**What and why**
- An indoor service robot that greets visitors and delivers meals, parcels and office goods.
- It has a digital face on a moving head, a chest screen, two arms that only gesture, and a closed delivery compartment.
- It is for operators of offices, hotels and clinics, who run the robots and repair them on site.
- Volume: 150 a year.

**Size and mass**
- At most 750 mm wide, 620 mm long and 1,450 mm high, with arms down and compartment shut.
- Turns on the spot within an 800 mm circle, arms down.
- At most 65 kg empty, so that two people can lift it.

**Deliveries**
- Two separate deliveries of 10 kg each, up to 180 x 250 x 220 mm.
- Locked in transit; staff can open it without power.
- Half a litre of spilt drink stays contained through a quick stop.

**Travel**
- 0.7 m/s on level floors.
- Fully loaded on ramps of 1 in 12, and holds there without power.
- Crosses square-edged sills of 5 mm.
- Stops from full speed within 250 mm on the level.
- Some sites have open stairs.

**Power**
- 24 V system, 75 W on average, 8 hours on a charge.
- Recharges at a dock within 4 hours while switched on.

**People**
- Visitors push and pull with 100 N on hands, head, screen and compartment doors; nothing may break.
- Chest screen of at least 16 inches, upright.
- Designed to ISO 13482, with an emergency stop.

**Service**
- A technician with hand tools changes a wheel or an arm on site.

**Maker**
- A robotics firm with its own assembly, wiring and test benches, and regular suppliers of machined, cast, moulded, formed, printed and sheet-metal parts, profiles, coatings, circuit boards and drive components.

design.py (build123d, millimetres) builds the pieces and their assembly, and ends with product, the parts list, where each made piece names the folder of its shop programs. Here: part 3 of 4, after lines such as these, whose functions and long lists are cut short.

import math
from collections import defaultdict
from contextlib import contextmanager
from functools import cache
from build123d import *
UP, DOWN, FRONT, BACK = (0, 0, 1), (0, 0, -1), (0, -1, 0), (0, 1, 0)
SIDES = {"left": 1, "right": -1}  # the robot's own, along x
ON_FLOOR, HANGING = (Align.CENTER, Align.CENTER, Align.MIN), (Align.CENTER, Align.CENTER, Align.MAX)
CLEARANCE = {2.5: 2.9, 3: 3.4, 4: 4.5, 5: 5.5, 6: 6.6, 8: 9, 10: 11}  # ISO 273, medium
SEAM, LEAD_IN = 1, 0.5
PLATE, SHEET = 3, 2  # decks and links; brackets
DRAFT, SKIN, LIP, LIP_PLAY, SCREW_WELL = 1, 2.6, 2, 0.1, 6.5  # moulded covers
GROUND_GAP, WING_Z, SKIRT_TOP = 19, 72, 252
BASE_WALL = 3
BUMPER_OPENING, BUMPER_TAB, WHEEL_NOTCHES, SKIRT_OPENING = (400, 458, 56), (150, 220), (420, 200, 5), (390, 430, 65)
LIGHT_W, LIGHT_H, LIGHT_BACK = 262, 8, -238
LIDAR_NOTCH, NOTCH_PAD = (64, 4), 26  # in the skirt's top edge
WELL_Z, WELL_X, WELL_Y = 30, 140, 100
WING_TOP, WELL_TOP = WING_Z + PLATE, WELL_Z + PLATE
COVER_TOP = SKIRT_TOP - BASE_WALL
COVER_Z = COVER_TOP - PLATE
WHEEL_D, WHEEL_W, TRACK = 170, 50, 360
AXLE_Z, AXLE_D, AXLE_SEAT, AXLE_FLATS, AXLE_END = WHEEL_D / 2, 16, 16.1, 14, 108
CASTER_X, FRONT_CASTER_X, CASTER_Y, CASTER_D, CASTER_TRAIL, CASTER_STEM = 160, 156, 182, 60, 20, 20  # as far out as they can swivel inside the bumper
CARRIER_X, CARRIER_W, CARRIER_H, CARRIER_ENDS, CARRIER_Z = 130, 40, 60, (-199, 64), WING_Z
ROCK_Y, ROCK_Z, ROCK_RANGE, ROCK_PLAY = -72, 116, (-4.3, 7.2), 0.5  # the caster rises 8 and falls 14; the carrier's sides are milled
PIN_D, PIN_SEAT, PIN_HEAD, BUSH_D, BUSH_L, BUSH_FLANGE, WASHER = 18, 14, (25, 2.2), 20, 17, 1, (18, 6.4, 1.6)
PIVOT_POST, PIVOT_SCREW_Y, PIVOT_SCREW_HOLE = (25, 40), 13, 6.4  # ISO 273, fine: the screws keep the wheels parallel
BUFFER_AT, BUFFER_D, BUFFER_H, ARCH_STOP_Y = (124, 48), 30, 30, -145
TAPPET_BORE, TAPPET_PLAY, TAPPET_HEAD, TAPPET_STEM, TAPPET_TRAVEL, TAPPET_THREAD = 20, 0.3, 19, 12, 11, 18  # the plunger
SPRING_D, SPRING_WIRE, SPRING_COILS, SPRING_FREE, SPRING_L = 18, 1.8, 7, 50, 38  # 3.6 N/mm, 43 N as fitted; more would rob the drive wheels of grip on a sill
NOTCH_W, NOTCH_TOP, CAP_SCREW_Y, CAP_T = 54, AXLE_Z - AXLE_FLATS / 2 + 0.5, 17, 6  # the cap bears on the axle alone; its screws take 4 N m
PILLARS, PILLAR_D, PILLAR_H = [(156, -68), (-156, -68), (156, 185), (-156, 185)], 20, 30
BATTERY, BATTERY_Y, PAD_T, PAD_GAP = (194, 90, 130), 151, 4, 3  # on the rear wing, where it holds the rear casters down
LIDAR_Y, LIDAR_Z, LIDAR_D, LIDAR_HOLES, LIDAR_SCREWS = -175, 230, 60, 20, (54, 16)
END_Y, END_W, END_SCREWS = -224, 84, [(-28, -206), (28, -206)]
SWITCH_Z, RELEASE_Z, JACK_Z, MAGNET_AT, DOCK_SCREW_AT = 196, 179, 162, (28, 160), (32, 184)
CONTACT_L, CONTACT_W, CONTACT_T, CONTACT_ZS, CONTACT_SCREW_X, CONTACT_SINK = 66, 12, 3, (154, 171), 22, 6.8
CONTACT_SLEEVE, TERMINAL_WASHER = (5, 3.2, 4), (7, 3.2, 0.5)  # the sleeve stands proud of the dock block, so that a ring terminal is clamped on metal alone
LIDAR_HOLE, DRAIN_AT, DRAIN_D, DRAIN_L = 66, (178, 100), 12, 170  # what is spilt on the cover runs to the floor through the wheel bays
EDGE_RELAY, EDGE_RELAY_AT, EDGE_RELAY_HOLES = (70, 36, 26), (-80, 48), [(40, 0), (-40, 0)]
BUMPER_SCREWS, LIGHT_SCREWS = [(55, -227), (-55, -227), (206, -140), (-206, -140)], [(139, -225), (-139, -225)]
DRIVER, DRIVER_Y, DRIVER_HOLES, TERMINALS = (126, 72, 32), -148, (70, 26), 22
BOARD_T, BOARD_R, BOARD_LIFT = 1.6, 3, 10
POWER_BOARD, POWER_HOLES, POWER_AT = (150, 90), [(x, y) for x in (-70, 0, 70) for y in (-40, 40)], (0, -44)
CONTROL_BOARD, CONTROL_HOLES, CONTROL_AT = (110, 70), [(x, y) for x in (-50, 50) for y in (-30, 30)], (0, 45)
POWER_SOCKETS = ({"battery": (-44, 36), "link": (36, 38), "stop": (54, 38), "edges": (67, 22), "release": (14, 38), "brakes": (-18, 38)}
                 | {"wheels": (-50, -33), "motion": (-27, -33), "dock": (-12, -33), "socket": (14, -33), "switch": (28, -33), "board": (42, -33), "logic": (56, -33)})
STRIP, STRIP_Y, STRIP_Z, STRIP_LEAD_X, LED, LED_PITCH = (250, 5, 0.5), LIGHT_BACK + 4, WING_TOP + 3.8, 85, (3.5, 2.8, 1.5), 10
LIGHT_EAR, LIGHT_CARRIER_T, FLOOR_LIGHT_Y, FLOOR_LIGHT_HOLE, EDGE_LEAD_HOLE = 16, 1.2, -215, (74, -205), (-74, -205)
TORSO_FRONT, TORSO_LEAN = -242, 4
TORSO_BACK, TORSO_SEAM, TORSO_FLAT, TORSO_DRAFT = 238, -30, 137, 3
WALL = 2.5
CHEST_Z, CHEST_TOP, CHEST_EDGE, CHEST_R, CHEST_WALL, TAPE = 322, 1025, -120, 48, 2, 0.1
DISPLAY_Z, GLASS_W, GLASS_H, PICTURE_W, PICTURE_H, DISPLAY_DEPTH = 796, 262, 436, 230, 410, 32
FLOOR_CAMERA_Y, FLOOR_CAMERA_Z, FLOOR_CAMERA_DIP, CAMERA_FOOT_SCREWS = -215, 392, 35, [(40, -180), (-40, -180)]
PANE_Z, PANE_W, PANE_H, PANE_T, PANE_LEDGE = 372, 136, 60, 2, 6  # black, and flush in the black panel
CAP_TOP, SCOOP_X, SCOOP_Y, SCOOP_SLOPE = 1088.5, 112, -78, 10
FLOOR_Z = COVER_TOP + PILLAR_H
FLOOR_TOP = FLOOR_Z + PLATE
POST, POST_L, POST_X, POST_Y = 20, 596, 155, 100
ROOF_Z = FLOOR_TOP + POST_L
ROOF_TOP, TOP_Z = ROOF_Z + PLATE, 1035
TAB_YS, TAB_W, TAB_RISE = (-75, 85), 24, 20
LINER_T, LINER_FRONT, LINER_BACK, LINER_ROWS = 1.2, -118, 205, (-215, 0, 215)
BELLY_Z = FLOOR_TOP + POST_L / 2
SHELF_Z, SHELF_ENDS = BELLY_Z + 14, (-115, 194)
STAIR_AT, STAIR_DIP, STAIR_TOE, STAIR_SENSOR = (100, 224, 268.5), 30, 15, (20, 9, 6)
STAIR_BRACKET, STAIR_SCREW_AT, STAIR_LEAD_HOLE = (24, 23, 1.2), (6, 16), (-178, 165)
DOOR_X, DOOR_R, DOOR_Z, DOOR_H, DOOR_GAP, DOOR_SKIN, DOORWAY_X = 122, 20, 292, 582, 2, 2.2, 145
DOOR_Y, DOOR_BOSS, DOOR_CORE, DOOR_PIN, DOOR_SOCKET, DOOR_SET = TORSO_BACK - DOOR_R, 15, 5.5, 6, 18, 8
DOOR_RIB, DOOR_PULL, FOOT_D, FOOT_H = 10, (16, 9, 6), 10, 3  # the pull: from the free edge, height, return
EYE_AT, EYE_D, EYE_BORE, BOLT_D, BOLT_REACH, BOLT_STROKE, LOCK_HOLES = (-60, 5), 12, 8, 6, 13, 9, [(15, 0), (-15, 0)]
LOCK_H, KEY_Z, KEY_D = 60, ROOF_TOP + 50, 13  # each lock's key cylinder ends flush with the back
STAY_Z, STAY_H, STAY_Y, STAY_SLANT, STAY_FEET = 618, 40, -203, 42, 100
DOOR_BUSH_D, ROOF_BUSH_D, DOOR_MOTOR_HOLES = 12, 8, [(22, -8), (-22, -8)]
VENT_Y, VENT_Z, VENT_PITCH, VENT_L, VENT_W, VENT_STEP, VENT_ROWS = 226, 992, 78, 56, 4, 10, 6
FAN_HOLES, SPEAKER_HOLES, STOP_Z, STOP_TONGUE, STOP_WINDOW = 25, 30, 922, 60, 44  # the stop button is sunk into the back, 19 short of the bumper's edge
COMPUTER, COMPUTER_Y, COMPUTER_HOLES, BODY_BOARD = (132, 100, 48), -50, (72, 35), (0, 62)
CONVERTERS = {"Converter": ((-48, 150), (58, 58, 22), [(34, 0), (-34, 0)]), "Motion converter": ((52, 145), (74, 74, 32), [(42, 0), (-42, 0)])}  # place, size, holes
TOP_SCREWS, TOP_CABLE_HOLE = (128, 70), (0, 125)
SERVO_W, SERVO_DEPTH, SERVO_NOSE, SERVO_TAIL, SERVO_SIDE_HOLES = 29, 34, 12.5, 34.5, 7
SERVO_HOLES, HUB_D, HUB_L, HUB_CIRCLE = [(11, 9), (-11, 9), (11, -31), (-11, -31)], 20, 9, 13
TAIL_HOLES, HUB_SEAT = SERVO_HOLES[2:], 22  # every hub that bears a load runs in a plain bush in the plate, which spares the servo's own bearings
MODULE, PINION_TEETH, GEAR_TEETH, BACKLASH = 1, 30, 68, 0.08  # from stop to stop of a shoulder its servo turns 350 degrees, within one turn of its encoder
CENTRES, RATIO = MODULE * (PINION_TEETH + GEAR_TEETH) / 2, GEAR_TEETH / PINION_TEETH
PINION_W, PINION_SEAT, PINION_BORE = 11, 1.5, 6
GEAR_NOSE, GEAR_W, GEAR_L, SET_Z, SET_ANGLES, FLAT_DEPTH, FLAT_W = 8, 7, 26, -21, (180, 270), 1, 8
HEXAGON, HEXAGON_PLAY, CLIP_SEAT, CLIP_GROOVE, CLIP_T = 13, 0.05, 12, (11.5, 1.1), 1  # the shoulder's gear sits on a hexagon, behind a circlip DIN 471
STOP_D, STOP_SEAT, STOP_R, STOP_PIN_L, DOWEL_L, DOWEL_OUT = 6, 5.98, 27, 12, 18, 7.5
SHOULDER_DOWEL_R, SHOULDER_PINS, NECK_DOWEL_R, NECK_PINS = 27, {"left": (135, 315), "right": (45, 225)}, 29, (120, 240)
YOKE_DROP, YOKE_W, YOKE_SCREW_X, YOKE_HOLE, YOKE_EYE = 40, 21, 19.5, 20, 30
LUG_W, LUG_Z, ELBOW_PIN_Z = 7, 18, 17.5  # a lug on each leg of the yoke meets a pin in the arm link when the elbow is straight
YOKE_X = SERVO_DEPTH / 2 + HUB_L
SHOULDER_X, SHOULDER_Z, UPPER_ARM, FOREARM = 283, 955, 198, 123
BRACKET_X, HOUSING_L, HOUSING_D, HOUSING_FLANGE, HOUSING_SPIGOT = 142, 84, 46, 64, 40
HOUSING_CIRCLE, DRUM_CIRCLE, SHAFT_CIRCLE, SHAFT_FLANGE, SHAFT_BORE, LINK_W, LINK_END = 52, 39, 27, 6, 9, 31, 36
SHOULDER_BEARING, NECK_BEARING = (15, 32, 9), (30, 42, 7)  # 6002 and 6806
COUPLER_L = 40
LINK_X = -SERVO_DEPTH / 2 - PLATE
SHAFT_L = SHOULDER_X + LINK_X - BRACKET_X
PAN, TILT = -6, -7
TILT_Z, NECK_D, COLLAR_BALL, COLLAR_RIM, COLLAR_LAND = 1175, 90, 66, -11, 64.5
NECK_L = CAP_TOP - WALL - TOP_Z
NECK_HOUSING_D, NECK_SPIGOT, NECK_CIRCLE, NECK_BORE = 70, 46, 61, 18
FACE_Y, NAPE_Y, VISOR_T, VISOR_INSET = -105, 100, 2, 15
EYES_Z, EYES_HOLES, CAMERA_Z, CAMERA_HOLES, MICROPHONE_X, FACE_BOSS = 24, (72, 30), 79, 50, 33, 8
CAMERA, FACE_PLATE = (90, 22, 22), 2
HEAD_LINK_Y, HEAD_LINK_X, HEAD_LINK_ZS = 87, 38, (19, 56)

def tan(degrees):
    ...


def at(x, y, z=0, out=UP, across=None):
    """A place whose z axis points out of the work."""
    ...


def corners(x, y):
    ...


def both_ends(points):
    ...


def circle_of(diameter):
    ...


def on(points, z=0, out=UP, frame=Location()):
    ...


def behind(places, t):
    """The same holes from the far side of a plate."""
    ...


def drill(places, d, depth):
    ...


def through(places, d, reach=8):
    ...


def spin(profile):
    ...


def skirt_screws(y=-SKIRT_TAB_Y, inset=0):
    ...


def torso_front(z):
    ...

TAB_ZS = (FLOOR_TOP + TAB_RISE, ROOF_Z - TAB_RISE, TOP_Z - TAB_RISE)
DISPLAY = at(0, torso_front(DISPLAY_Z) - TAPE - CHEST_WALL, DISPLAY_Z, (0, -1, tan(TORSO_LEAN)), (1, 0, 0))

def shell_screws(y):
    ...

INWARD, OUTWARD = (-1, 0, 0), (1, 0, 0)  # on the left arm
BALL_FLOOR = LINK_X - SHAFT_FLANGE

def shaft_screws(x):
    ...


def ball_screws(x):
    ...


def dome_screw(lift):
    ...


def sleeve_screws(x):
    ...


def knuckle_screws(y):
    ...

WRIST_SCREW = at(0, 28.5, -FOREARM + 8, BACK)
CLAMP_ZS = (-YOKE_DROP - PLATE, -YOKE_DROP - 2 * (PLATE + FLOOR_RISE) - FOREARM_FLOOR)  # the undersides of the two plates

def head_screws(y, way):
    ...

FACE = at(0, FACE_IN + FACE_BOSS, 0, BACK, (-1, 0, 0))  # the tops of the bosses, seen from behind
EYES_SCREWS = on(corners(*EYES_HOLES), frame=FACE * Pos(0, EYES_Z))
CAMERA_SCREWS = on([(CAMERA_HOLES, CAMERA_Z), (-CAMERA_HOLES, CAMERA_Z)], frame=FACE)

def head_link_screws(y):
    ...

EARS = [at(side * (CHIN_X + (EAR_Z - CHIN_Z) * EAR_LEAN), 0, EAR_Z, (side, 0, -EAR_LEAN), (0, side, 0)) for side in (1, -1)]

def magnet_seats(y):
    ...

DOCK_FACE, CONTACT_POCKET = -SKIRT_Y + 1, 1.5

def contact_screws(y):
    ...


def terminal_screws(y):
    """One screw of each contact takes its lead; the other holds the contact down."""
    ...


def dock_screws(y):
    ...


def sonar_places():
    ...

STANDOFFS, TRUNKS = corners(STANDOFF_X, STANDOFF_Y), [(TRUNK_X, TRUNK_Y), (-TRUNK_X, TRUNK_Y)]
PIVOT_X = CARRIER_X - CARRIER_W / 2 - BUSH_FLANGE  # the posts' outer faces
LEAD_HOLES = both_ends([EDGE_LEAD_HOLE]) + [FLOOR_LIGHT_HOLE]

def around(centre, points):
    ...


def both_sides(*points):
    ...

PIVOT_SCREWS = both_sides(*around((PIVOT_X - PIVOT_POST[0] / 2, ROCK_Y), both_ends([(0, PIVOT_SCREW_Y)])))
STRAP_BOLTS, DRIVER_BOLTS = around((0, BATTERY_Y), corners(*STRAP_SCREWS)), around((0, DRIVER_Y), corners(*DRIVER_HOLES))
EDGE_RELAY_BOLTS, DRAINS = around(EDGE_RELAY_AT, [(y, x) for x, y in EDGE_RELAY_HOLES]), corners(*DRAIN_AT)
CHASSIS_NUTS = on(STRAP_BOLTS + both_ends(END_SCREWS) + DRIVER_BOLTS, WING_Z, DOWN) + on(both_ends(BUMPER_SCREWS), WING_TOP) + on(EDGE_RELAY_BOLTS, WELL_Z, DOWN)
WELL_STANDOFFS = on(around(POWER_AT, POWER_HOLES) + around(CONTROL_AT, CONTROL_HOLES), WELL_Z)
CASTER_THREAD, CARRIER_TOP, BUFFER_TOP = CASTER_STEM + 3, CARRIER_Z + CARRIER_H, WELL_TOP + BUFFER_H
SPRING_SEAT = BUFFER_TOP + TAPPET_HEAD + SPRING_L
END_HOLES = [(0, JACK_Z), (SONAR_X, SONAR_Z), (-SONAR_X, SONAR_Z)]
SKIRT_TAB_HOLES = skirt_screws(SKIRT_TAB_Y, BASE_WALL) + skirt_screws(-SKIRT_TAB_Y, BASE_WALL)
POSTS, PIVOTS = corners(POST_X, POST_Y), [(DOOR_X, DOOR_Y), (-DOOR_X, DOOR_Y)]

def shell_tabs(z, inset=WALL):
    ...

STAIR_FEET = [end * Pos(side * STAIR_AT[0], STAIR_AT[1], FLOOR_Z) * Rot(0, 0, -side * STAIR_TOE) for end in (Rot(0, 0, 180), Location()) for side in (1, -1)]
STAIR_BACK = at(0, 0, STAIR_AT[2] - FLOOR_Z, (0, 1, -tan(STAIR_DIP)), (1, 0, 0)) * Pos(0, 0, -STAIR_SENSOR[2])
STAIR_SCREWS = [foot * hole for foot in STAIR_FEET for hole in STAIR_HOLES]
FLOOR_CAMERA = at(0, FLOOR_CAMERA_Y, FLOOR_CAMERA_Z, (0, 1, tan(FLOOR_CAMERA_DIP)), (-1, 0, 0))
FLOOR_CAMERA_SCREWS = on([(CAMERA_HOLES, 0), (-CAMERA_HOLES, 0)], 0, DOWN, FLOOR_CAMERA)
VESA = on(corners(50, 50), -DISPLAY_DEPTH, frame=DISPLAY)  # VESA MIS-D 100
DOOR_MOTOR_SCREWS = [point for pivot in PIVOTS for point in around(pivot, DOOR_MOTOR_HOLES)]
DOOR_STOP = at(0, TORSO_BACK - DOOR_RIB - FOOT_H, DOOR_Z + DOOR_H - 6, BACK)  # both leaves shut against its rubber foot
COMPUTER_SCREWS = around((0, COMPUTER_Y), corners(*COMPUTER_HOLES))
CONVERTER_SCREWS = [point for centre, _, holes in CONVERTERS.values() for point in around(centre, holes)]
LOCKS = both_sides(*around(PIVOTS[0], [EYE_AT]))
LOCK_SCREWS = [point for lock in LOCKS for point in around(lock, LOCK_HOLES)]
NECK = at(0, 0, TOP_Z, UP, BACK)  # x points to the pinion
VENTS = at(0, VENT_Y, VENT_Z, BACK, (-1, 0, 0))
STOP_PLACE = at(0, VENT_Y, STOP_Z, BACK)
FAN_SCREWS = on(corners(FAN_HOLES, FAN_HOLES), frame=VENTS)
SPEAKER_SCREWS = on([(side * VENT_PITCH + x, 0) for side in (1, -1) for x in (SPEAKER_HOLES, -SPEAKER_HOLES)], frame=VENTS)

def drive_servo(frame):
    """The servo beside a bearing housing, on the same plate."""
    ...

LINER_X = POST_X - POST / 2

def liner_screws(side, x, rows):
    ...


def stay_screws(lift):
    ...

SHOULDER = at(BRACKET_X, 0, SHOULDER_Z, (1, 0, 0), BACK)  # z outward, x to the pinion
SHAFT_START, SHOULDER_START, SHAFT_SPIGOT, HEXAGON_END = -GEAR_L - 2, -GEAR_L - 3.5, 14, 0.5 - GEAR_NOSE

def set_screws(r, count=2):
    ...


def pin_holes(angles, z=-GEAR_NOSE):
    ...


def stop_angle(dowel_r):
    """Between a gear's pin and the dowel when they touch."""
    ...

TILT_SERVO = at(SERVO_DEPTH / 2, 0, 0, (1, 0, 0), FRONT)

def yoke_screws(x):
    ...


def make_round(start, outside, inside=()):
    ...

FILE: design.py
def make_door_seal():
    """About the outer corner of the doorway's side: a channel that grips the shell, and a lip that covers the slot beside the leaf's roll."""
    with BuildPart() as seal:
        with BuildSketch():
            Polygon((0, -0.75), (5, -2.3), (5, -0.9), (-1.2, 0.6), (-15, -0.3), (-15, -1.3), (-1.2, -0.6), (-1.2, -4.2), (5, -5.7), (5, -4.3), (0, -3.25), align=None)
        extrude(amount=DOOR_H / 2 - SEAM, both=True)
    return seal.part


def make_rubber_foot():
    with BuildPart() as foot:
        Cone(0.42 * FOOT_D, FOOT_D / 2, FOOT_H, align=HANGING)
    return foot.part


def make_grommet(hole, bore):
    with BuildPart() as grommet:
        r = hole / 2
        spin([(bore / 2, -2), (r + 1.5, -2), (r + 1.5, 0), (r, 0), (r, PLATE), (r + 2, PLATE), (r + 2, PLATE + 2), (bore / 2, PLATE + 2)])
    return grommet.part


def make_circlip():
    with BuildPart() as clip:
        with BuildSketch():
            with Locations((0, -0.4)):
                Circle(CLIP_GROOVE[0] / 2 + 1.4)
            with Locations((0, CLIP_GROOVE[0] / 2)):
                RectangleRounded(8, 5, 1.5, align=(Align.CENTER, Align.CENTER))
            Circle(CLIP_GROOVE[0] / 2, mode=Mode.SUBTRACT)
            Rectangle(1, CLIP_SEAT, align=(Align.CENTER, Align.MIN), mode=Mode.SUBTRACT)
            with Locations(*both_sides((2.3, CLIP_GROOVE[0] / 2 + 1.1))):
                Circle(0.85, mode=Mode.SUBTRACT)
        extrude(amount=-CLIP_T)
    return clip.part


def make_sleeve(hole, bore):
    """A rubber bush, 4 % larger than its hole; its slit is not drawn."""
    with BuildPart() as sleeve:
        spin([(bore / 2, -4), (0.52 * hole, -4), (0.52 * hole, 0), (hole / 2 + 1.5, 0), (hole / 2 + 1.5, 1), (bore / 2, 1)])
    return sleeve.part


def make_arm_coupler():
    """Both halves, mated: the inner one passes through the shaft, the outer one is pushed into its mouth."""
    with BuildPart() as coupler:
        slim, grip = SHAFT_BORE / 2 - 0.25, 0.52 * SHAFT_BORE
        spin([(0, -COUPLER_L), (slim, -COUPLER_L), (slim, -8), (grip, -6), (grip, 0), (6, 0), (6, 1), (0, 1)])
    return coupler.part


def make_hub_stator():
    """About the wheel's axis z, which points outward from its middle; the lead leaves through the axle."""
    end = AXLE_END - TRACK / 2
    with BuildPart() as stator:
        spin([(0, end), (AXLE_D / 2, end), (AXLE_D / 2, -30), (10, -30), (10, -14), (58, -14), (58, 14), (10, 14), (10, 20), (0, 20)])
        with Locations(*[(0, side * (AXLE_FLATS / 2 + 2), end) for side in (1, -1)]):
            Box(AXLE_D, 4, -30 - end, align=ON_FLOOR, mode=Mode.SUBTRACT)
    return stator.part


def make_hub_wheel():
    half = WHEEL_W / 2
    with BuildPart() as wheel:
        with BuildSketch(Plane.XZ) as section:
            Polygon((10.05, 2 - half), (66, 2 - half), (66, -half), (WHEEL_D / 2, -half), (WHEEL_D / 2, half), (66, half), (66, half - 2), (0, half - 2),
                    (0, 20.1), (10.05, 20.1), (10.05, 14.5), (58.5, 14.5), (58.5, -14.5), (10.05, -14.5), align=None)
            fillet(section.vertices().group_by(Axis.X)[-1], 9)
        revolve(axis=Axis.Z)
    return wheel.part


def make_caster_stem():
    with BuildPart() as stem:
        spin([(0, 50), (5, 50), (5, 64), (16, 64), (16, WING_Z), (5, WING_Z), (5, WING_Z + CASTER_STEM), (0, WING_Z + CASTER_STEM)])
    return stem.part


def make_caster_fork():
    with BuildPart() as fork:
        with Locations((0, 0, 61)):
            Cylinder(17, 2.95, align=ON_FLOOR)
        with BuildSketch(Plane.YZ):
            Polygon((-12, 62), (-12, 46), (CASTER_TRAIL - 7, 22), (CASTER_TRAIL + 9, 22), (CASTER_TRAIL + 9, 42), (14, 62), align=None)
        extrude(amount=6, both=True)
        drill([at(0, 0, 64)], 10.1, 14.05)
        through([at(0, CASTER_TRAIL, CASTER_D / 2, (1, 0, 0))], 8.1)
    return fork.part


def make_caster_wheel():
    with BuildPart() as wheel:
        with Locations((0, 0, 13.5), (0, 0, -13.5)):
            Cylinder(CASTER_D / 2, 14)
        fillet(wheel.edges().filter_by(GeomType.CIRCLE), 2)
        Cylinder(4, 14)
    return wheel.part


def make_block(length, width, height, r=3):
    with BuildPart() as block:
        with BuildSketch():
            RectangleRounded(length, width, r)
        extrude(amount=height)
    return block.part


def make_light_strip():
    """Its back sticks on z = 0."""
    with BuildPart() as strip:
        Box(*STRIP, align=ON_FLOOR)
        with Locations((0, 0, STRIP[2])), GridLocations(LED_PITCH, 0, STRIP[0] // LED_PITCH, 1):
            Box(*LED, align=ON_FLOOR)
    return strip.part


def make_stair_sensor():
    """Its back sticks on z = 0; emitter and receiver look along z."""
    with BuildPart() as sensor:
        add(make_block(*STAIR_SENSOR, 1.5))
        drill(on(both_sides((2.5, 0)), STAIR_SENSOR[2]), 3, 0.5)
    return sensor.part


def make_cased_unit(length, width, height, holes, hole, foot=PLATE, fins=0):
    """An electronic unit on a mounting plate, with fins, and terminals along the back of its top."""
    with BuildPart() as unit:
        add(make_block(length, width, height))
        add(make_block(2 * holes[0][0] + 10, width, foot))
        through(on(holes), hole)
        if fins:
            with Locations((0, -TERMINALS, height)), GridLocations(length / (fins + 1), 0, fins, 1):
                Box(length / fins / 2, width, 5, align=HANGING, mode=Mode.SUBTRACT)
    return unit.part


def make_converter(piece):
    _, size, holes = CONVERTERS[piece]
    return make_cased_unit(*size, holes, 4, 6, 6)


def make_lidar():
    with BuildPart() as lidar:
        add(make_block(LIDAR_D - 4, LIDAR_D - 4, 14, 6))
        with Locations((0, 0, 14)):
            Cylinder(LIDAR_D / 2, 27, align=ON_FLOOR)
        fillet(lidar.edges().group_by(Axis.Z)[-1], 3)
        drill(on(corners(LIDAR_HOLES, LIDAR_HOLES), 0, DOWN), 3, 8)
    return lidar.part


def make_rocker_switch():
    with BuildPart() as switch:
        Box(19, 12.7, 11, align=HANGING)
        Box(7.8, 4.8, 17.1, align=HANGING)
        Box(21, 15, 2, align=ON_FLOOR)
        with BuildSketch(Plane.XZ):
            Polygon((-8.3, 2), (8.3, 2), (8.3, 5.1), (-8.3, 3.1), align=None)
        extrude(amount=5, both=True)
    return switch.part


def make_socket():
    with BuildPart() as socket:
        spin([(0, -13), (3.25, -13), (3.25, -8), (4, -8), (4, 0), (5, 0), (5, 2), (2.8, 2), (2.8, -7), (0, -7)])
    return socket.part


def make_chest_display():
    """An open-frame touch monitor; z = 0 is the face of its glass."""
    with BuildPart() as display:
        with Locations((0, 0, -14)):
            add(make_block(GLASS_W, GLASS_H, 14, 5))
        with Locations((0, 0, -DISPLAY_DEPTH)):
            add(make_block(180, 240, DISPLAY_DEPTH - 14, 8))
        Box(PICTURE_W, PICTURE_H, 2, align=HANGING, mode=Mode.SUBTRACT)
        drill(on(corners(50, 50), -DISPLAY_DEPTH, DOWN), 4, 10)
    return display.part


def make_chest_screen():
    with BuildPart() as screen:
        Box(PICTURE_W, PICTURE_H, 2, align=HANGING)
    return screen.part


def make_fan():
    with BuildPart() as fan:
        add(make_block(60, 60, 15, 4))
        drill([at(0, 0, 15)], 57, 15)
        Cylinder(12, 15, align=ON_FLOOR)
        with Locations((0, 0, 7.5)), PolarLocations(20, 7):
            Box(18, 12, 1.2, rotation=(35, 0, 0))
        drill(on(corners(FAN_HOLES, FAN_HOLES), 15), 4.3, 15)
    return fan.part

def make_speaker():
    with BuildPart() as speaker:
        spin([(0, 9), (8, 9), (22, 0), (25, 0), (25, 5), (16, 14), (16, 24), (0, 24)])
        with BuildSketch():
            SlotCenterToCenter(2 * SPEAKER_HOLES, 12)
            Circle(23, mode=Mode.SUBTRACT)
        extrude(amount=5)
        through(on([(SPEAKER_HOLES, 0), (-SPEAKER_HOLES, 0)]), CLEARANCE[3])
    return speaker.part


def make_stop_button():
    with BuildPart() as button:
        spin([(0, 6), (9, 6), (9, 16), (20, 16), (20, 22), (14, 27), (0, 29)])
    return button.part


def make_door_motor():
    """A worm gearmotor with two ears; its shaft points down from the origin."""
    with BuildPart() as motor:
        with Locations((0, DOOR_MOTOR_HOLES[0][1], 0)):
            add(make_block(32, 46, 22))
            add(make_block(2 * DOOR_MOTOR_HOLES[0][0] + 10, 12, PLATE))
        with Locations(at(0, -31, 13, FRONT)):
            Cylinder(12.3, 42, align=ON_FLOOR)
        drill([at(0, 0, 0, DOWN)], DOOR_PIN + 0.1, 18)
        through(on(DOOR_MOTOR_HOLES), CLEARANCE[4], 4)
    return motor.part


def make_door_motor_shaft():
    with BuildPart() as shaft:
        with Locations((0, 0, 17.9)):
            Cylinder(DOOR_PIN / 2 - 0.01, 37.9, align=HANGING)
        chamfer(shaft.edges().sort_by(Axis.Z)[0], 0.8)
        with Locations((DOOR_PIN / 2 - 0.5, 0, -5)):
            Box(2, DOOR_PIN, 16, align=(Align.MIN, Align.CENTER, Align.MAX), mode=Mode.SUBTRACT)
    return shaft.part


PLUNGER = (10, 4, 20)  # diameter, from z, to z


def make_door_lock():
    """Without power, the staff's key draws the bolt."""
    with BuildPart() as lock:
        add(make_block(2 * LOCK_HOLES[0][0] + 10, 20, SHEET))
        Cylinder(9.5, LOCK_H, align=ON_FLOOR)
        keyhole = at(0, TORSO_BACK - DOOR_Y - EYE_AT[1], KEY_Z - ROOF_TOP, BACK, UP)
        with Locations(keyhole):
            Cylinder(KEY_D / 2, 28, align=HANGING)
            Box(7, 1.6, 16, align=HANGING, mode=Mode.SUBTRACT)
        drill([at(0, 0, PLUNGER[2] + BOLT_STROKE)], PLUNGER[0] + 0.1, PLUNGER[2] + BOLT_STROKE - PLUNGER[1])
        through([Location()], BOLT_D + 0.1)
        through(on(LOCK_HOLES), CLEARANCE[3])
    return lock.part


def make_door_lock_bolt():
    return make_round(-BOLT_REACH, [(BOLT_D, PLUNGER[1]), (PLUNGER[0], PLUNGER[2])])


SERVO_SIDES = [at(side * SERVO_W / 2, SERVO_HOLES[2][1], end * SERVO_SIDE_HOLES - SERVO_DEPTH / 2, (side, 0, 0)) for side in (1, -1) for end in (1, -1)]
SERVO_BACK = on(SERVO_HOLES, -SERVO_DEPTH, DOWN)
SERVO_HUBS = [at(0, 0, HUB_L), at(0, 0, -SERVO_DEPTH - HUB_L, DOWN)]


def make_servo_case():
    """Its mounting face lies on z = 0, its tail toward -y."""
    with BuildPart() as case:
        with Locations((0, (SERVO_NOSE - SERVO_TAIL) / 2, -SERVO_DEPTH)):
            add(make_block(SERVO_W, SERVO_NOSE + SERVO_TAIL, SERVO_DEPTH))
        drill([Location()], 10.1, SERVO_DEPTH)
        drill(on(SERVO_HOLES) + SERVO_BACK + SERVO_SIDES, 2.5, 7)
    return case.part


def make_servo_output():
    with BuildPart() as output:
        Cylinder(5, SERVO_DEPTH + 1, align=HANGING)
        Cylinder(5, 1, align=ON_FLOOR)
        with Locations(*SERVO_HUBS):
            Cylinder(HUB_D / 2, HUB_L - 0.1, align=HANGING)
        drill([place for hub in SERVO_HUBS for place in on(circle_of(HUB_CIRCLE), frame=hub)], 2.5, 7)
    return output.part


def make_face_unit(length, width, depth, holes):
    """A unit that looks along -z from a plate with screw holes."""
    with BuildPart() as unit:
        with Locations((0, 0, -FACE_BOSS + 0.5)):
            add(make_block(length, width, depth))
        add(make_block(2 * holes[0][0] + 8, max(2 * holes[0][1] + 8, 12), FACE_PLATE))
        through(on(holes), 3.2)
    return unit.part


# ---------------------------------------------------------------- Where each copy goes, in the order of assembly

PLACES, BODIES, JOINS, ORDER, SCREWS = defaultdict(list), defaultdict(list, frame=[]), [], [[]], {}
STANDARD = {"Button": "ISO7380 M", "Cap": "ISO4762 M", "Countersunk": "ISO10642 M", "Set": "ISO4026 M", "Tapping": "TAPPING "}


def heading(place, way=UP):
    return [round(v, 5) + 0.0 for v in (place * Pos(*way)).position - place.position]


def copy_of(piece, place, body):
    PLACES[piece].append(place)
    BODIES[body].append(f"{piece}-{len(PLACES[piece])}")
    return BODIES[body][-1]


def step(copies, way, travel):
    ORDER[-1].append({"put": copies, "from": list(way), "travel": travel} if ORDER[-1] else {"put": copies})


def put(piece, places=Location(), way=None, travel=60, body="frame", join=None):
    """Fits copies of a piece, each from the given way or else along its own z; join: the copy that holds them, and how."""
    lots, copies = defaultdict(list), []
    for place in places if isinstance(places, list) else [places]:
        copies.append(copy_of(piece, place, body))
        lots[tuple(way or heading(place))].append(copies[-1])
    for direction, lot in lots.items():
        step(lot, direction, travel)
    JOINS.extend([copy, *join] for copy in copies if join)
    return copies[0]


def put_unit(parts, way, travel=60):
    """Fits the parts (piece, place, body) of one bought unit."""
    copies = [copy_of(*part) for part in parts]
    step(copies, way, travel)
    return copies


def screws(kind, d, length, places, body="frame"):
    """Those that go into tapped metal on wheel units, gears, hubs, doors and links are set with medium threadlocker."""
    name = f"{kind} screw {'M' * (kind != 'Tapping')}{d}x{length}"
    SCREWS[name] = kind, d, length
    return put(name, places, travel=length + 6, body=body)


@contextmanager
def built_aside(name, way, travel):
    ORDER.append([])
    yield
    steps = ORDER.pop()
    ORDER[-1].append({"group": name, "steps": steps})
    step(["@" + name], way, travel)


def by_way_of(*moves):
    """The last step needs more than one straight move: these follow it, from the place outward."""
    last = ORDER[-1][-1]
    last["path"] = [list(Vector(last.pop("from")) * last.pop("travel")), *moves]


def sunk(places, depth):
    return [place * Pos(0, 0, -depth) for place in places]


def fit_board(piece, centre, holes, z):
    put(piece, Pos(*centre, z + BOARD_LIFT), travel=200)
    screws("Button", 3, 6, on(around(centre, holes), z + BOARD_LIFT + BOARD_T))


def fit_caster(x, y, body):
    k = len(CASTERS) + 1
    axle = at(x, y + CASTER_TRAIL, CASTER_D / 2, (1, 0, 0))
    CASTERS[k] = x, y, body, put_unit([("Caster stem", Pos(x, y), body), ("Caster fork", Pos(x, y), f"caster {k}"), ("Caster wheel", axle, f"caster wheel {k}")], DOWN, 80)[2]


def fit_servo(place, case_body, output_body, turned=0, holes=SERVO_HOLES):
    """Its hub goes into the bush of a plate, and finds the place for the screws."""
    unit = put_unit([("Servo case", place, case_body), ("Servo output", place * Rot(0, 0, turned), output_body)], heading(place, DOWN), 110)
    screws("Button", 2.5, 8, on(holes, PLATE, frame=place), case_body)
    return unit


def fit_drive(joint, frame, plate, housing, dowel_r, kind, bearing, length, turned=0):
    """Dowel, bearings, servo and pinion of a geared joint."""
    body, servo = f"{joint} pinion", drive_servo(frame)
    DOWELS[joint] = put("Stop dowel", frame * Pos(-dowel_r, 0, -DOWEL_OUT), heading(frame, DOWN), 30, join=(housing, "press"))
    for place, way in ((frame, DOWN), (frame * Pos(0, 0, length - bearing[2]), UP)):
        outer, _ = put_unit([(f"{kind} outer ring", place, "frame"), (f"{kind} inner ring", place, joint)], heading(frame, way), 40)
        JOINS.append([outer, housing, "press"])
    turned = RATIO * turned + 90 + 180 / PINION_TEETH
    put("Hub bush", servo, travel=30, join=(plate, "press"))
    SERVOS[joint] = fit_servo(servo, "frame", body, turned)
    seat = servo * at(0, 0, HUB_L - PINION_SEAT) * Rot(0, 0, turned)
    PINIONS[joint] = put("Pinion", seat, body=body), servo
    screws("Button", 2.5, 14, on(circle_of(HUB_CIRCLE), PINION_W, frame=seat), body)


def fit_gear(joint, piece, frame, tips, pins, reach, *moves):
    """tips: where its set screws bear. pins: their angles, in the order in which they end the reach."""
    with built_aside(f"{joint} gear", heading(frame, DOWN), 30):
        GEARS[joint] = put(piece, frame, body=joint)
        for end, place in zip(reach, pin_holes(pins, -GEAR_NOSE - GEAR_W)):
            STOPS.append({"joint": joint, "at": end, "between": [put("Stop pin", frame * place, travel=20, body=joint, join=(GEARS[joint], "press")), DOWELS[joint]]})
    by_way_of(*moves)
    for place in tips:
        screws("Set", 5, 8, [frame * place * Pos(0, 0, 8)], joint)
        by_way_of(heading(frame, (0, 0, -30)), *moves)


def fit_tray(z, level):
    """The ledges are taped on first, and the tray slides in between them from the back."""
    for liner, end in zip(LINERS, ENDS):
        put("Drip ledge", Pos(0, sum(SHELF_ENDS) / 2, z) * end, heading(end, INWARD), join=(liner, "glue"))
    put("Tray", Pos(0, 0, z), UP, DOOR_Z - FLOOR_TOP, join=(level, "rests"))
    by_way_of((0, TORSO_BACK - SHELF_ENDS[0], 0))


def fit_link(piece, place, hub, body):
    """A link with its bush; hub: the face of the servo that it will lie on."""
    link = put(piece, place, body=body)
    put("Yoke bush", hub, travel=30, body=body, join=(link, "press"))
    return link


SERVOS, PINIONS, GEARS, DOWELS, HUBS, LEAVES, DOOR_MOTORS, DOOR_LOCKS, STOPS, CASTERS, BENDS = {}, {}, {}, {}, {}, {}, {}, {}, [], {}, []
SPRINGS, FOLLOWERS = [], []
ENDS, FAR_HUB = (Location(), Rot(0, 0, 180)), at(0, 0, -SERVO_DEPTH, DOWN)
# From stop to stop; the controller keeps within -30 to 120, 0 to 90 and 45 each way
SHOULDER_RANGE = [SHOULDER_PINS["left"][0] - 180 + stop_angle(SHOULDER_DOWEL_R), SHOULDER_PINS["left"][1] - 180 - stop_angle(SHOULDER_DOWEL_R)]
ELBOW_RANGE = [-math.degrees(math.asin((YOKE_W / 2 - LUG_W - STOP_D / 2) / ELBOW_PIN_Z)), 90]
PAN_RANGE = [way * (NECK_PINS[1] - 180 - stop_angle(NECK_DOWEL_R)) - PAN for way in (-1, 1)]

# Base
chassis = put("Chassis")
put("Board standoff", WELL_STANDOFFS, DOWN, join=(chassis, "press"))
put("Clinch nut M4", CHASSIS_NUTS, travel=15, join=(chassis, "press"))
for x, y in both_sides((CASTER_X, CASTER_Y)):
    fit_caster(x, y, "frame")
put("Caster nut", on(both_sides((CASTER_X, CASTER_Y)), WING_TOP))
for name, side in SIDES.items():
    rocker, x, outward = f"{name} carrier", side * CARRIER_X, (side, 0, 0)
    hub, pivot = at(side * TRACK / 2, 0, AXLE_Z, outward, BACK), at(side * PIVOT_X, ROCK_Y, ROCK_Z, outward)
    buffer = put("Rubber buffer", Pos(side * BUFFER_AT[0], BUFFER_AT[1], WELL_TOP))
    screws("Button", 6, 8, [at(side * BUFFER_AT[0], BUFFER_AT[1], WELL_Z, DOWN)])
    foot = put("Rubber foot", at(x, ARCH_STOP_Y, WING_TOP, DOWN), UP, join=(chassis, "glue"))
    with built_aside(f"{name} wheel unit", UP, 220):
        carrier = put("Wheel carrier" if side > 0 else "Right wheel carrier", Pos(x, 0), body=rocker)
        tappet, tail = f"{name} plunger", (side * BUFFER_AT[0], BUFFER_AT[1])
        spring = put("Rocker spring", Pos(*tail, SPRING_SEAT - SPRING_L), DOWN, body=rocker)
        plunger = put("Spring plunger", Pos(*tail, BUFFER_TOP), DOWN, body=tappet)
        hanger = screws("Cap", 6, 35, on([tail], CARRIER_TOP), tappet)
        put("Pivot bush", [at(x + way * CARRIER_W / 2, ROCK_Y, ROCK_Z, (way, 0, 0)) for way in (1, -1)], body=rocker, join=(carrier, "press"))
        put("Pivot pin", pivot, travel=80)
        put("Pivot post", Pos(side * (PIVOT_X - PIVOT_POST[0] / 2), ROCK_Y, WELL_TOP), (-side, 0, 0))
        washer = pivot * at(0, 0, -PIVOT_POST[0], DOWN)
        put("Pivot washer", washer)
        screws("Button", 6, 14, [washer * Pos(0, 0, WASHER[2])])
        HUBS[name] = put_unit([("Hub stator", hub, rocker), ("Hub wheel", hub, f"{name} wheel")], DOWN, 140)
        put("Axle cap", at(x, 0, AXLE_Z - AXLE_FLATS / 2, DOWN, (1, 0, 0)), body=rocker)
        screws("Cap", 6, 18, on([(x, CAP_SCREW_Y), (x, -CAP_SCREW_Y)], AXLE_Z - AXLE_FLATS / 2 - CAP_T, DOWN), rocker)
    fit_caster(side * FRONT_CASTER_X, -CASTER_Y, rocker)  # its stem is screwed in with threadlocker
    STOPS += [{"joint": f"{name} suspension", "at": end, "between": [carrier, rubber]} for end, rubber in zip(ROCK_RANGE, (buffer, foot))]
    STOPS += [{"joint": tappet, "at": end, "between": [copy, carrier]} for end, copy in ((0, hanger), (TAPPET_TRAVEL, plunger))]
    SPRINGS.append({"copy": spring, "from": [tappet, [*tail, SPRING_SEAT - SPRING_L]], "to": [rocker, [*tail, SPRING_SEAT]]})
    FOLLOWERS.append({"joint": tappet, "between": [plunger, buffer], "toward": -1})
put("Standoff", on(STANDOFFS, WING_TOP), travel=200)
screws("Button", 6, 14, on(PIVOT_SCREWS, WELL_Z, DOWN) + on(STANDOFFS, WING_Z, DOWN))
fit_board("Power board", POWER_AT, POWER_HOLES, WELL_Z)
fit_board("Control board", CONTROL_AT, CONTROL_HOLES, WELL_Z)
put("Edge relay", at(*EDGE_RELAY_AT, WELL_TOP, UP, BACK), travel=200)
put("Wheel driver", Pos(0, DRIVER_Y, WING_TOP), travel=200)
screws("Button", 4, 8, on(EDGE_RELAY_BOLTS, WELL_TOP + PLATE) + on(DRIVER_BOLTS, WING_TOP + PLATE))
put("Battery", Pos(0, BATTERY_Y, WING_TOP), travel=220)
with built_aside("strap", UP, 220):
    strap = put("Battery strap", Pos(0, BATTERY_Y, WING_TOP))
    put("Battery pad", Pos(0, BATTERY_Y, WING_TOP + BATTERY[2] + PAD_GAP - PAD_T), DOWN, 150, join=(strap, "glue"))
screws("Button", 4, 8, on(STRAP_BOLTS, WING_TOP + SHEET))
for k, end in enumerate(ENDS, 1):
    put("Light guide", end * Pos(0, 0, WING_TOP), travel=200)
    with built_aside(f"light {k}", UP, 200):
        holder = put("Light carrier", end)
        put("Light strip", end * at(0, STRIP_Y, STRIP_Z, FRONT, (1, 0, 0)), join=(holder, "glue"))
    screws("Button", 3, 12, on(LIGHT_SCREWS, WING_TOP + LIGHT_H + LIGHT_CARRIER_T, frame=end))
put("Cable sleeve", on(LEAD_HOLES, WING_TOP), join=(chassis, "press"))
put("Light strip", at(0, FLOOR_LIGHT_Y, WING_Z, DOWN, (1, 0, 0)), join=(chassis, "glue"))
with built_aside("service panel", UP, 200):
    service = put("End bracket")
    put("Main switch", at(0, END_Y, SWITCH_Z, FRONT, (1, 0, 0)), join=(service, "snap"))
    put("Brake release", at(0, END_Y, RELEASE_Z, FRONT, (1, 0, 0)), join=(service, "snap"))
    put("Charging socket", at(0, END_Y, JACK_Z, FRONT))
    put("Socket nut", at(0, END_Y + SHEET, JACK_Z, BACK))
with built_aside("dock panel", UP, 200):
    dock = put("Dock block", ENDS[1])
    put("Charge contact", [ENDS[1] * at(0, DOCK_FACE + CONTACT_POCKET - CONTACT_T, z, FRONT, (1, 0, 0)) for z in CONTACT_ZS])
    screws("Countersunk", 3, 16, [ENDS[1] * place for place in contact_screws(DOCK_FACE + CONTACT_POCKET - CONTACT_T)])
    put("Lock nut", behind([ENDS[1] * place for place in contact_screws(DOCK_FACE)[::3]], 5))
    terminals = behind([ENDS[1] * place for place in terminal_screws(DOCK_FACE)], CONTACT_POCKET + CONTACT_SLEEVE[2])
    put("Contact sleeve", sunk(terminals, CONTACT_SLEEVE[2]))
    put("Terminal washer", terminals)
    put("Lock nut", sunk(terminals, -TERMINAL_WASHER[2]))
    put("Sonar", [ENDS[1] * place for place in sonar_places()], join=(dock, "press"))
    back = put("End bracket", ENDS[1], FRONT)
    put("Cable sleeve", [at(x, -END_Y - SHEET, z, FRONT) for x, z in END_HOLES], join=(back, "press"))
    screws("Tapping", 2.9, 9.5, [ENDS[1] * place for place in dock_screws(END_Y + SHEET)])
screws("Button", 4, 8, on(both_ends(END_SCREWS), WING_TOP + SHEET))
with built_aside("cover", UP, 130):
    cover = put("Base cover")
    put("Clinch nut M4", behind(SKIRT_TAB_HOLES, PLATE), travel=15, join=(cover, "press"))
    put("Trunk socket", on(TRUNKS, COVER_TOP))
    put("Trunk nut", on(TRUNKS, COVER_Z, DOWN))
    put("Lidar seal", Pos(0, LIDAR_Y, COVER_Z), join=(cover, "snap"))
    put("Drain hose", on(DRAINS, COVER_TOP - DRAIN_L), DOWN, join=(cover, "glue"))  # flush with the top, in sealant
    with built_aside("lidar", DOWN, 130):
        bracket = put("Lidar bracket", at(0, LIDAR_Y, COVER_Z, DOWN, (1, 0, 0)))
        put("Clinch nut M4", on(around((0, LIDAR_Y), corners(*LIDAR_SCREWS)), COVER_Z - SHEET, DOWN), travel=25, join=(bracket, "press"))
        put("Lidar", Pos(0, LIDAR_Y, LIDAR_Z))
        screws("Button", 3, 8, on(around((0, LIDAR_Y), corners(LIDAR_HOLES, LIDAR_HOLES)), LIDAR_Z - SHEET, DOWN))
    screws("Button", 4, 8, on(around((0, LIDAR_Y), corners(*LIDAR_SCREWS)), COVER_TOP))
    put("Pillar", on(PILLARS, COVER_TOP))
    screws("Button", 8, 16, on(PILLARS, COVER_Z, DOWN))
screws("Button", 6, 14, on(PIVOT_SCREWS + STANDOFFS, COVER_TOP))
for k, end in enumerate(ENDS, 1):
    with built_aside(f"bumper {k}", heading(end, FRONT), 300):
        bumper = put("Bumper half", end)
        put("Safety edge", end, heading(end, FRONT), 120, join=(bumper, "glue"))
    screws("Button", 4, 8, on(BUMPER_SCREWS, WING_Z - BASE_WALL, DOWN, end))
    put("Skirt half", end, heading(end, FRONT), 300)
    screws("Button", 4, 8, [end * place for place in skirt_screws()])
    put("Notch pad", end * Pos(0, -(SKIRT_OPENING[1] + NOTCH_PAD) / 2, COVER_TOP), join=(cover, "glue"))
with built_aside("hatch", FRONT, 60):
    hatch = put("Hatch", body="hatch")
    put("Magnet", sunk(magnet_seats(END_Y), 3), body="hatch", join=(hatch, "glue"))

# Torso
with built_aside("frame", UP, 60):
    floor = put("Floor deck")
    put("Clinch nut M4", behind(shell_tabs(TAB_ZS[0]), PLATE) + on(CAMERA_FOOT_SCREWS, FLOOR_Z, DOWN), travel=15, join=(floor, "press"))
    put("Door bush", on(PIVOTS, FLOOR_TOP), join=(floor, "press"))
    put("Cable sleeve", on([STAIR_LEAD_HOLE], FLOOR_TOP), join=(floor, "press"))
    for k, place in enumerate(STAIR_FEET, 1):
        with built_aside(f"stair sensor {k}", DOWN, 30):
            holder = put("Stair bracket", place)
            put("Stair sensor", place * STAIR_BACK, travel=20, join=(holder, "glue"))
    screws("Button", 3, 4, STAIR_SCREWS)
    put("Frame post", on(POSTS, FLOOR_TOP))
    screws("Button", 5, 14, on(POSTS, FLOOR_Z, DOWN))
    with built_aside("floor camera", UP, 60):
        put("Camera bracket")
        put("Depth camera", FLOOR_CAMERA, heading(FLOOR_CAMERA, DOWN))
        screws("Button", 3, 10, FLOOR_CAMERA_SCREWS)
        put("Lock nut", behind(FLOOR_CAMERA_SCREWS, FACE_PLATE + SHEET), travel=30)
    screws("Button", 4, 8, on(CAMERA_FOOT_SCREWS, FLOOR_TOP + SHEET))
screws("Button", 8, 16, on(PILLARS, FLOOR_TOP))
put("Trunk plug", on(TRUNKS, COVER_TOP))
LINER_ZS = [BELLY_Z + row for row in LINER_ROWS]
for z in LINER_ZS:
    put("Slot nut", liner_screws(1, LINER_X, [z]) + liner_screws(-1, LINER_X, [z]), UP, POST_L)
LINERS = [put("Liner half", Pos(0, 0, BELLY_Z) * Rot(0, turn, 0), UP, POST_L + 20) for turn in (0, 180)]
for side in (1, -1):
    screws("Button", 4, 6, liner_screws(side, LINER_X - LINER_T, LINER_ZS[:1]))
fit_tray(FLOOR_TOP, floor)
for side in (1, -1):
    screws("Button", 4, 8, liner_screws(side, LINER_X - LINER_T - SHEET, [BELLY_Z]))
fit_tray(SHELF_Z + SHEET, put("Shelf", way=UP, travel=POST_L / 2 + 30))
for side in (1, -1):
    screws("Button", 4, 6, liner_screws(side, LINER_X - LINER_T, LINER_ZS[2:]))
put("Slot nut", stay_screws(0), UP, POST_L / 2)
with built_aside("stay", FRONT, 150):
    stay = put("Display stay")
    put("Rubber foot", [at(side * STAY_FEET, STAY_Y, STAY_Z, BACK) for side in (1, -1)], FRONT, join=(stay, "glue"))
screws("Button", 4, 8, stay_screws(PLATE))
for name, side in SIDES.items():
    door = f"{name} door"
    with built_aside(door, UP, POST_L):
        LEAVES[door] = put("Door leaf", Pos(side * DOOR_X, DOOR_Y, DOOR_Z + DOOR_H / 2) * Rot(0, 90 - side * 90, 0), body=door)
        put("Door pin", Pos(side * DOOR_X, DOOR_Y, DOOR_Z - 16), DOWN, body=door)
        screws("Set", 4, 5, [at(side * (DOOR_X + DOOR_PIN / 2 + 5), DOOR_Y, DOOR_Z + DOOR_SET, (side, 0, 0))], door)
with built_aside("roof", UP, 330):
    roof = put("Roof deck")
    put("Clinch nut M4", behind(shell_tabs(TAB_ZS[1]), PLATE) + on(DOOR_MOTOR_SCREWS, ROOF_Z, DOWN), travel=15, join=(roof, "press"))
    put("Clinch nut M3", on(LOCK_SCREWS, ROOF_Z, DOWN), travel=15, join=(roof, "press"))
    put("Board standoff", on(around(BODY_BOARD, CONTROL_HOLES), ROOF_Z), DOWN, join=(roof, "press"))
    put("Roof bush", on(PIVOTS, ROOF_Z, DOWN), travel=20, join=(roof, "press"))
    put("Grommet", on(TRUNKS, ROOF_Z), join=(roof, "snap"))
    foot = put("Rubber foot", behind([DOOR_STOP], 0), BACK, join=(roof, "glue"))
    STOPS += [{"joint": door, "at": 0, "between": [leaf, foot]} for door, leaf in LEAVES.items()]
    put("Computer", Pos(0, COMPUTER_Y, ROOF_TOP))
    for piece, (centre, _, _) in CONVERTERS.items():
        put(piece, Pos(*centre, ROOF_TOP))
    screws("Button", 4, 8, on(COMPUTER_SCREWS + CONVERTER_SCREWS, ROOF_Z, DOWN))
    fit_board("Control board", BODY_BOARD, CONTROL_HOLES, ROOF_Z)
    put_unit([("Chest display", DISPLAY, "frame"), ("Chest screen", DISPLAY, "frame")], heading(DISPLAY))
    screws("Button", 4, 10, behind(VESA, PLATE))

# Shoulders and arms; the right one is the left one turned half round, but for forearm and hand
ELBOW_Z = SHOULDER_Z - UPPER_ARM
for (name, side), end in zip(SIDES.items(), ENDS):
    upper, lower, frame, arm = f"{name} shoulder", f"{name} elbow", end * SHOULDER, end * Pos(SHOULDER_X, 0, SHOULDER_Z)
    elbow, inward, outward = Pos(side * SHOULDER_X, 0, ELBOW_Z), (-side, 0, 0), (side, 0, 0)
    with built_aside(f"{name} shoulder unit", UP, 170):
        bracket = put("Shoulder bracket", end)
        put("Clinch nut M4", on([(TOP_SCREWS[0], y) for y in (TOP_SCREWS[1], -TOP_SCREWS[1])], TOP_Z - PLATE, DOWN, end), travel=15, join=(bracket, "press"))
        housing = put("Shoulder housing", frame)
        screws("Button", 4, 10, on(circle_of(HOUSING_CIRCLE), 0, DOWN, frame))
        fit_drive(upper, frame, bracket, housing, SHOULDER_DOWEL_R, "Shoulder bearing", SHOULDER_BEARING, HOUSING_L)
        put("Shoulder drum", frame)
        screws("Button", 3, 10, on(circle_of(DRUM_CIRCLE), HOUSING_L + WALL, frame=frame))
        with built_aside(f"{name} shaft", outward, 140):
            shaft = put("Shoulder shaft", frame, body=upper)
            put("Arm coupler", frame * at(0, 0, SHAFT_L + PLATE), body=upper, join=(shaft, "press"))
            put("Shaft sleeve", frame * at(0, 0, SHOULDER_START, DOWN), body=upper, join=(shaft, "press"))
            put("Shoulder cup", arm, inward, 170, upper)
            screws("Button", 3, 6, [arm * place for place in ball_screws(BALL_FLOOR - SKIN)], upper)
        fit_gear(upper, "Shoulder gear", frame, set_screws((HEXAGON - HEXAGON_PLAY) / 2, 1), SHOULDER_PINS[name][::side], SHOULDER_RANGE, heading(frame, (0, 0, -30)))
        put("Circlip", frame * Pos(0, 0, -GEAR_L), inward, 20, upper, (shaft, "snap"))
    screws("Button", 5, 16, on([(POST_X, POST_Y), (POST_X, -POST_Y)], ROOF_TOP + PLATE, frame=end))
    with built_aside(f"{name} arm", outward, 80):
        servo = arm * at(-SERVO_DEPTH / 2, 0, -UPPER_ARM, INWARD, BACK)
        link = fit_link("Arm link", arm * at(LINK_X, 0, 0, OUTWARD, BACK), servo, upper)
        put("Clinch nut M3", behind([arm * place for place in sleeve_screws(LINK_X)], PLATE), body=upper, join=(link, "press"))
        pin = put("Elbow pin", elbow * at(-side * SERVO_DEPTH / 2, 0, ELBOW_PIN_Z, inward), outward, 30, upper, (link, "press"))
        SERVOS[lower] = fit_servo(servo, upper, lower, holes=TAIL_HOLES)
        with built_aside(f"{name} outer link", outward, 60):
            link = fit_link("Arm link", arm * at(SERVO_DEPTH / 2, 0, 0, OUTWARD, BACK), servo * FAR_HUB, upper)
            put("Elbow pin", elbow * at(side * SERVO_DEPTH / 2, 0, ELBOW_PIN_Z, outward), inward, 30, upper, (link, "press"))
        screws("Button", 2.5, 8, [servo * place * Pos(0, 0, PLATE) for place in SERVO_BACK[2:]], upper)
        for half in ENDS:
            put("Knuckle half", elbow * half, heading(half, BACK), body=upper)
            screws("Button", 2.5, 8, [elbow * half * place for place in knuckle_screws(SERVO_W / 2 + SKIN)], upper)
        with built_aside(f"{name} sleeve", UP, 210):
            sleeve = put("Inner sleeve", arm, body=upper)
            put("Outer sleeve", arm, outward, body=upper, join=(sleeve, "glue"))
        screws("Button", 3, 8, [arm * place for place in sleeve_screws(LINK_X - SKIN)], upper)
        put("Arm spacer", arm * at(-SERVO_DEPTH / 2, 0, 0, OUTWARD, BACK), UP, body=upper)
        with built_aside(f"{name} yoke", DOWN, 80):
            yoke = put("Yoke", elbow, body=lower)
            put("Clinch nut M3", on([(YOKE_SCREW_X, 0), (-YOKE_SCREW_X, 0)], SHEET - YOKE_DROP, frame=elbow), travel=15, body=lower, join=(yoke, "press"))
        STOPS.append({"joint": lower, "at": ELBOW_RANGE[0], "between": [yoke, pin]})
        screws("Button", 2.5, 6, [elbow * place for place in yoke_screws(YOKE_X + SHEET)], lower)
        with built_aside(f"{name} forearm", DOWN, 80):
            forearm = put("Forearm back", elbow, body=lower)
            put("Forearm plate", [elbow * Pos(0, 0, z) for z in CLAMP_ZS], FRONT, body=lower, join=(forearm, "glue"))
            put("Forearm front", elbow, FRONT, body=lower, join=(forearm, "glue"))
        screws("Cap", 3, 12, on([(YOKE_SCREW_X, 0), (-YOKE_SCREW_X, 0)], CLAMP_ZS[1], DOWN, elbow), lower)
        put(f"{name.title()} hand", elbow * Pos(0, 0, -FOREARM), DOWN, body=lower)
        screws("Tapping", 2.9, 9.5, [elbow * WRIST_SCREW], lower)
    screws("Cap", 3, 45, [arm * place for place in shaft_screws(-LINK_X)], upper)
    put("Shoulder dome", arm, outward, body=upper)
    screws("Button", 3, 8, [arm * place for place in dome_screw(SKIN)], upper)

# Door drives and locks: with the roof screwed down, each shaft is led through its bush into one leaf at a time
for (name, side), point in zip(SIDES.items(), LOCKS):
    pivot, lock = Pos(side * DOOR_X, DOOR_Y, ROOF_TOP), Pos(*point, ROOF_TOP)
    DOOR_MOTORS[name] = put_unit([("Door motor", pivot, "frame"), ("Door motor shaft", pivot * Rot(0, 0, 90 - side * 90), f"{name} door")], UP)
    screws("Button", 4, 8, on(DOOR_MOTOR_HOLES, PLATE, frame=pivot))
    screws("Set", 4, 5, [at(side * (DOOR_X + DOOR_PIN / 2 + 4.5), DOOR_Y, DOOR_Z + DOOR_H - DOOR_SET, (side, 0, 0))], f"{name} door")
    DOOR_LOCKS[name] = put_unit([("Door lock", lock, "frame"), ("Door lock bolt", lock, f"{name} lock")], UP)
    screws("Button", 3, 8, on(LOCK_HOLES, SHEET, frame=lock))
    STOPS += [{"joint": f"{name} lock", "at": end, "between": DOOR_LOCKS[name][::-1]} for end in (0, BOLT_STROKE)]

# Neck and head; the pan drive is built on the bench, and cap, collar and yoke are screwed on from above
PANNED = Pos(0, 0, TILT_Z) * Rot(0, 0, PAN)
HEAD = PANNED * Rot(TILT, 0, 0)
with built_aside("top", UP, 160):
    top = put("Top deck")
    put("Clinch nut M4", behind(shell_tabs(TAB_ZS[2]), PLATE), travel=15, join=(top, "press"))
    put("Grommet", on([TOP_CABLE_HOLE], TOP_Z), join=(top, "snap"))
    put("Fan", behind([VENTS], PLATE), travel=30)  # it blows out; air comes in round the floor deck. Its rotor has no joint
    put("Speaker", on([(VENT_PITCH, 0), (-VENT_PITCH, 0)], -PLATE, DOWN, VENTS), travel=30)
    screws("Button", 3, 22, FAN_SCREWS)
    screws("Button", 3, 12, SPEAKER_SCREWS)
    put("Lock nut", behind(FAN_SCREWS, PLATE + 15) + behind(SPEAKER_SCREWS, PLATE + 5), travel=30)
    put_unit([("Stop switch", STOP_PLACE, "frame"), ("Stop button", STOP_PLACE, "frame")], BACK)  # it latches 5 deep and turns to let go; that stroke has no joint
    put("Stop nut", behind([STOP_PLACE], PLATE))
    housing = put("Neck housing", NECK)
    screws("Button", 3, 10, on(circle_of(NECK_CIRCLE), TOP_Z, DOWN))
    fit_drive("head pan", NECK, top, housing, NECK_DOWEL_R, "Neck bearing", NECK_BEARING, NECK_L, PAN)
    put("Neck shaft", NECK * Rot(0, 0, PAN), travel=100, body="head pan")
    fit_gear("head pan", "Neck gear", NECK * Rot(0, 0, PAN), set_screws(NECK_BEARING[0] / 2 - FLAT_DEPTH), NECK_PINS[::-1], PAN_RANGE, (0, 0, -120))
screws("Button", 4, 8, on(corners(*TOP_SCREWS), TOP_Z + PLATE))
put("Top cap", travel=100)
screws("Button", 3, 10, on(circle_of(NECK_CIRCLE), CAP_TOP))
put("Neck collar", PANNED, body="head pan")
with built_aside("neck yoke", UP, 60):
    yoke = put("Yoke", PANNED, body="head pan")
    put("Neck sleeve", PANNED * Pos(0, 0, SHEET - YOKE_DROP), travel=15, body="head pan", join=(yoke, "press"))
screws("Cap", 4, 12, on([(YOKE_SCREW_X, 0), (-YOKE_SCREW_X, 0)], SHEET - YOKE_DROP, frame=PANNED), "head pan")
with built_aside("tilt drive", UP, 60):
    servo = HEAD * TILT_SERVO
    fit_link("Head link", HEAD, servo, "head tilt")
    SERVOS["head tilt"] = fit_servo(servo, "head tilt", "head pan", -TILT, TAIL_HOLES)
    with built_aside("right head link", heading(HEAD, INWARD), 60):
        fit_link("Right head link", HEAD, servo * FAR_HUB, "head tilt")
    screws("Button", 2.5, 8, [servo * place * Pos(0, 0, PLATE) for place in SERVO_BACK[2:]], "head tilt")
screws("Button", 2.5, 6, [PANNED * place for place in yoke_screws(YOKE_X + SHEET)], "head pan")
with built_aside("skull", heading(HEAD, BACK), 120):
    skull = put("Head back", HEAD, body="head tilt")
    put("Insert", [HEAD * place for place in head_link_screws(HEAD_LINK_Y)], travel=110, body="head tilt", join=(skull, "press"))  # the knurled inserts are melted in
screws("Cap", 3, 8, [HEAD * place for place in head_link_screws(HEAD_LINK_Y - PLATE)], "head tilt")
with built_aside("face", heading(HEAD, FRONT), 120):
    face = put("Head front", HEAD, body="head tilt")
    put("Insert", [HEAD * place for place in head_screws(0, BACK)], body="head tilt", join=(face, "press"))  # melted in
    put("Visor", HEAD * at(0, FACE_Y + VISOR_T, 0, FRONT, (1, 0, 0)), body="head tilt", join=(face, "glue"))
    put("Face display", HEAD * FACE * Pos(0, EYES_Z), travel=110, body="head tilt")
    put("Depth camera", HEAD * FACE * Pos(0, CAMERA_Z), travel=110, body="head tilt")
    screws("Tapping", 2.9, 9.5, [HEAD * place * Pos(0, 0, FACE_PLATE) for place in EYES_SCREWS + CAMERA_SCREWS], "head tilt")
screws("Cap", 3, 8, [HEAD * place for place in head_screws(SKIN, BACK)], "head tilt")
by_way_of(heading(HEAD, (0, 100, 0)))
put("Ear panel", [HEAD * ear for ear in EARS], body="head tilt", join=(face, "glue"))  # double-sided tape, on the front half only so that the head opens

# Shells
with built_aside("back", BACK, 300):
    rear = put("Rear shell")
    for name, side in SIDES.items():
        place = Pos(side * DOORWAY_X, TORSO_BACK, DOOR_Z + DOOR_H / 2) * Rot(0, 90 - side * 90, 0)
        BENDS.append([put("Door seal", place, (-side, 0, 0), 20, join=(rear, "clamp")), LEAVES[f"{name} door"]])
screws("Button", 4, 8, shell_screws(TAB_YS[1]))
with built_aside("front", FRONT, 260):
    front = put("Front shell")
    put("Chest panel", way=FRONT, travel=140, join=(front, "glue"))  # double-sided tape
    put("Camera pane", at(0, torso_front(PANE_Z) - TAPE, PANE_Z, (0, -1, tan(TORSO_LEAN)), (1, 0, 0)), FRONT, join=(front, "glue"))  # taped likewise
screws("Button", 4, 8, shell_screws(TAB_YS[0]))


# ---------------------------------------------------------------- Cables

def lead(d, colour, *points):
    """A sheathed cable of two cores or more along straight runs with round corners; a point is (x, y, z) on the frame, or (body, point)."""
    bodies, spots = zip(*[(p[0], Vector(p[1])) if isinstance(p, tuple) and isinstance(p[0], str) else ("frame", Vector(p)) for p in points])
    ways = [(b - a).normalized() for a, b in zip(spots, spots[1:])]
    marks = [(bodies[0], spots[0], ways[0])]
    for body, spot, before, after in zip(bodies[1:], spots[1:], ways, ways[1:]):
        reach = 3.4 * d * tan(before.get_angle(after) / 2)
        marks += [(body, spot - before * reach, before), (body, spot + after * reach, after)] if reach > 0.1 else [(body, spot, after)]
    marks.append((bodies[-1], spots[-1], ways[-1]))
    return {"d": d, "finish": f"{colour} plastic", "through": [[body, [round(v, 2) for v in spot], [round(v, 4) for v in way]] for body, spot, way in marks]}


def rising(x, y, z, level):
    """Straight up from a terminal to the level of its run."""
    return [(x, y, z), (x, y, level)]


def on_board(centre, z, point, level, shift):
    return rising(centre[0] + point[0] + shift, centre[1] + point[1], z + BOARD_LIFT + BOARD_T, level)


def on_power(socket, level, shift=0):
    return on_board(POWER_AT, WELL_Z, POWER_SOCKETS[socket], level, shift)
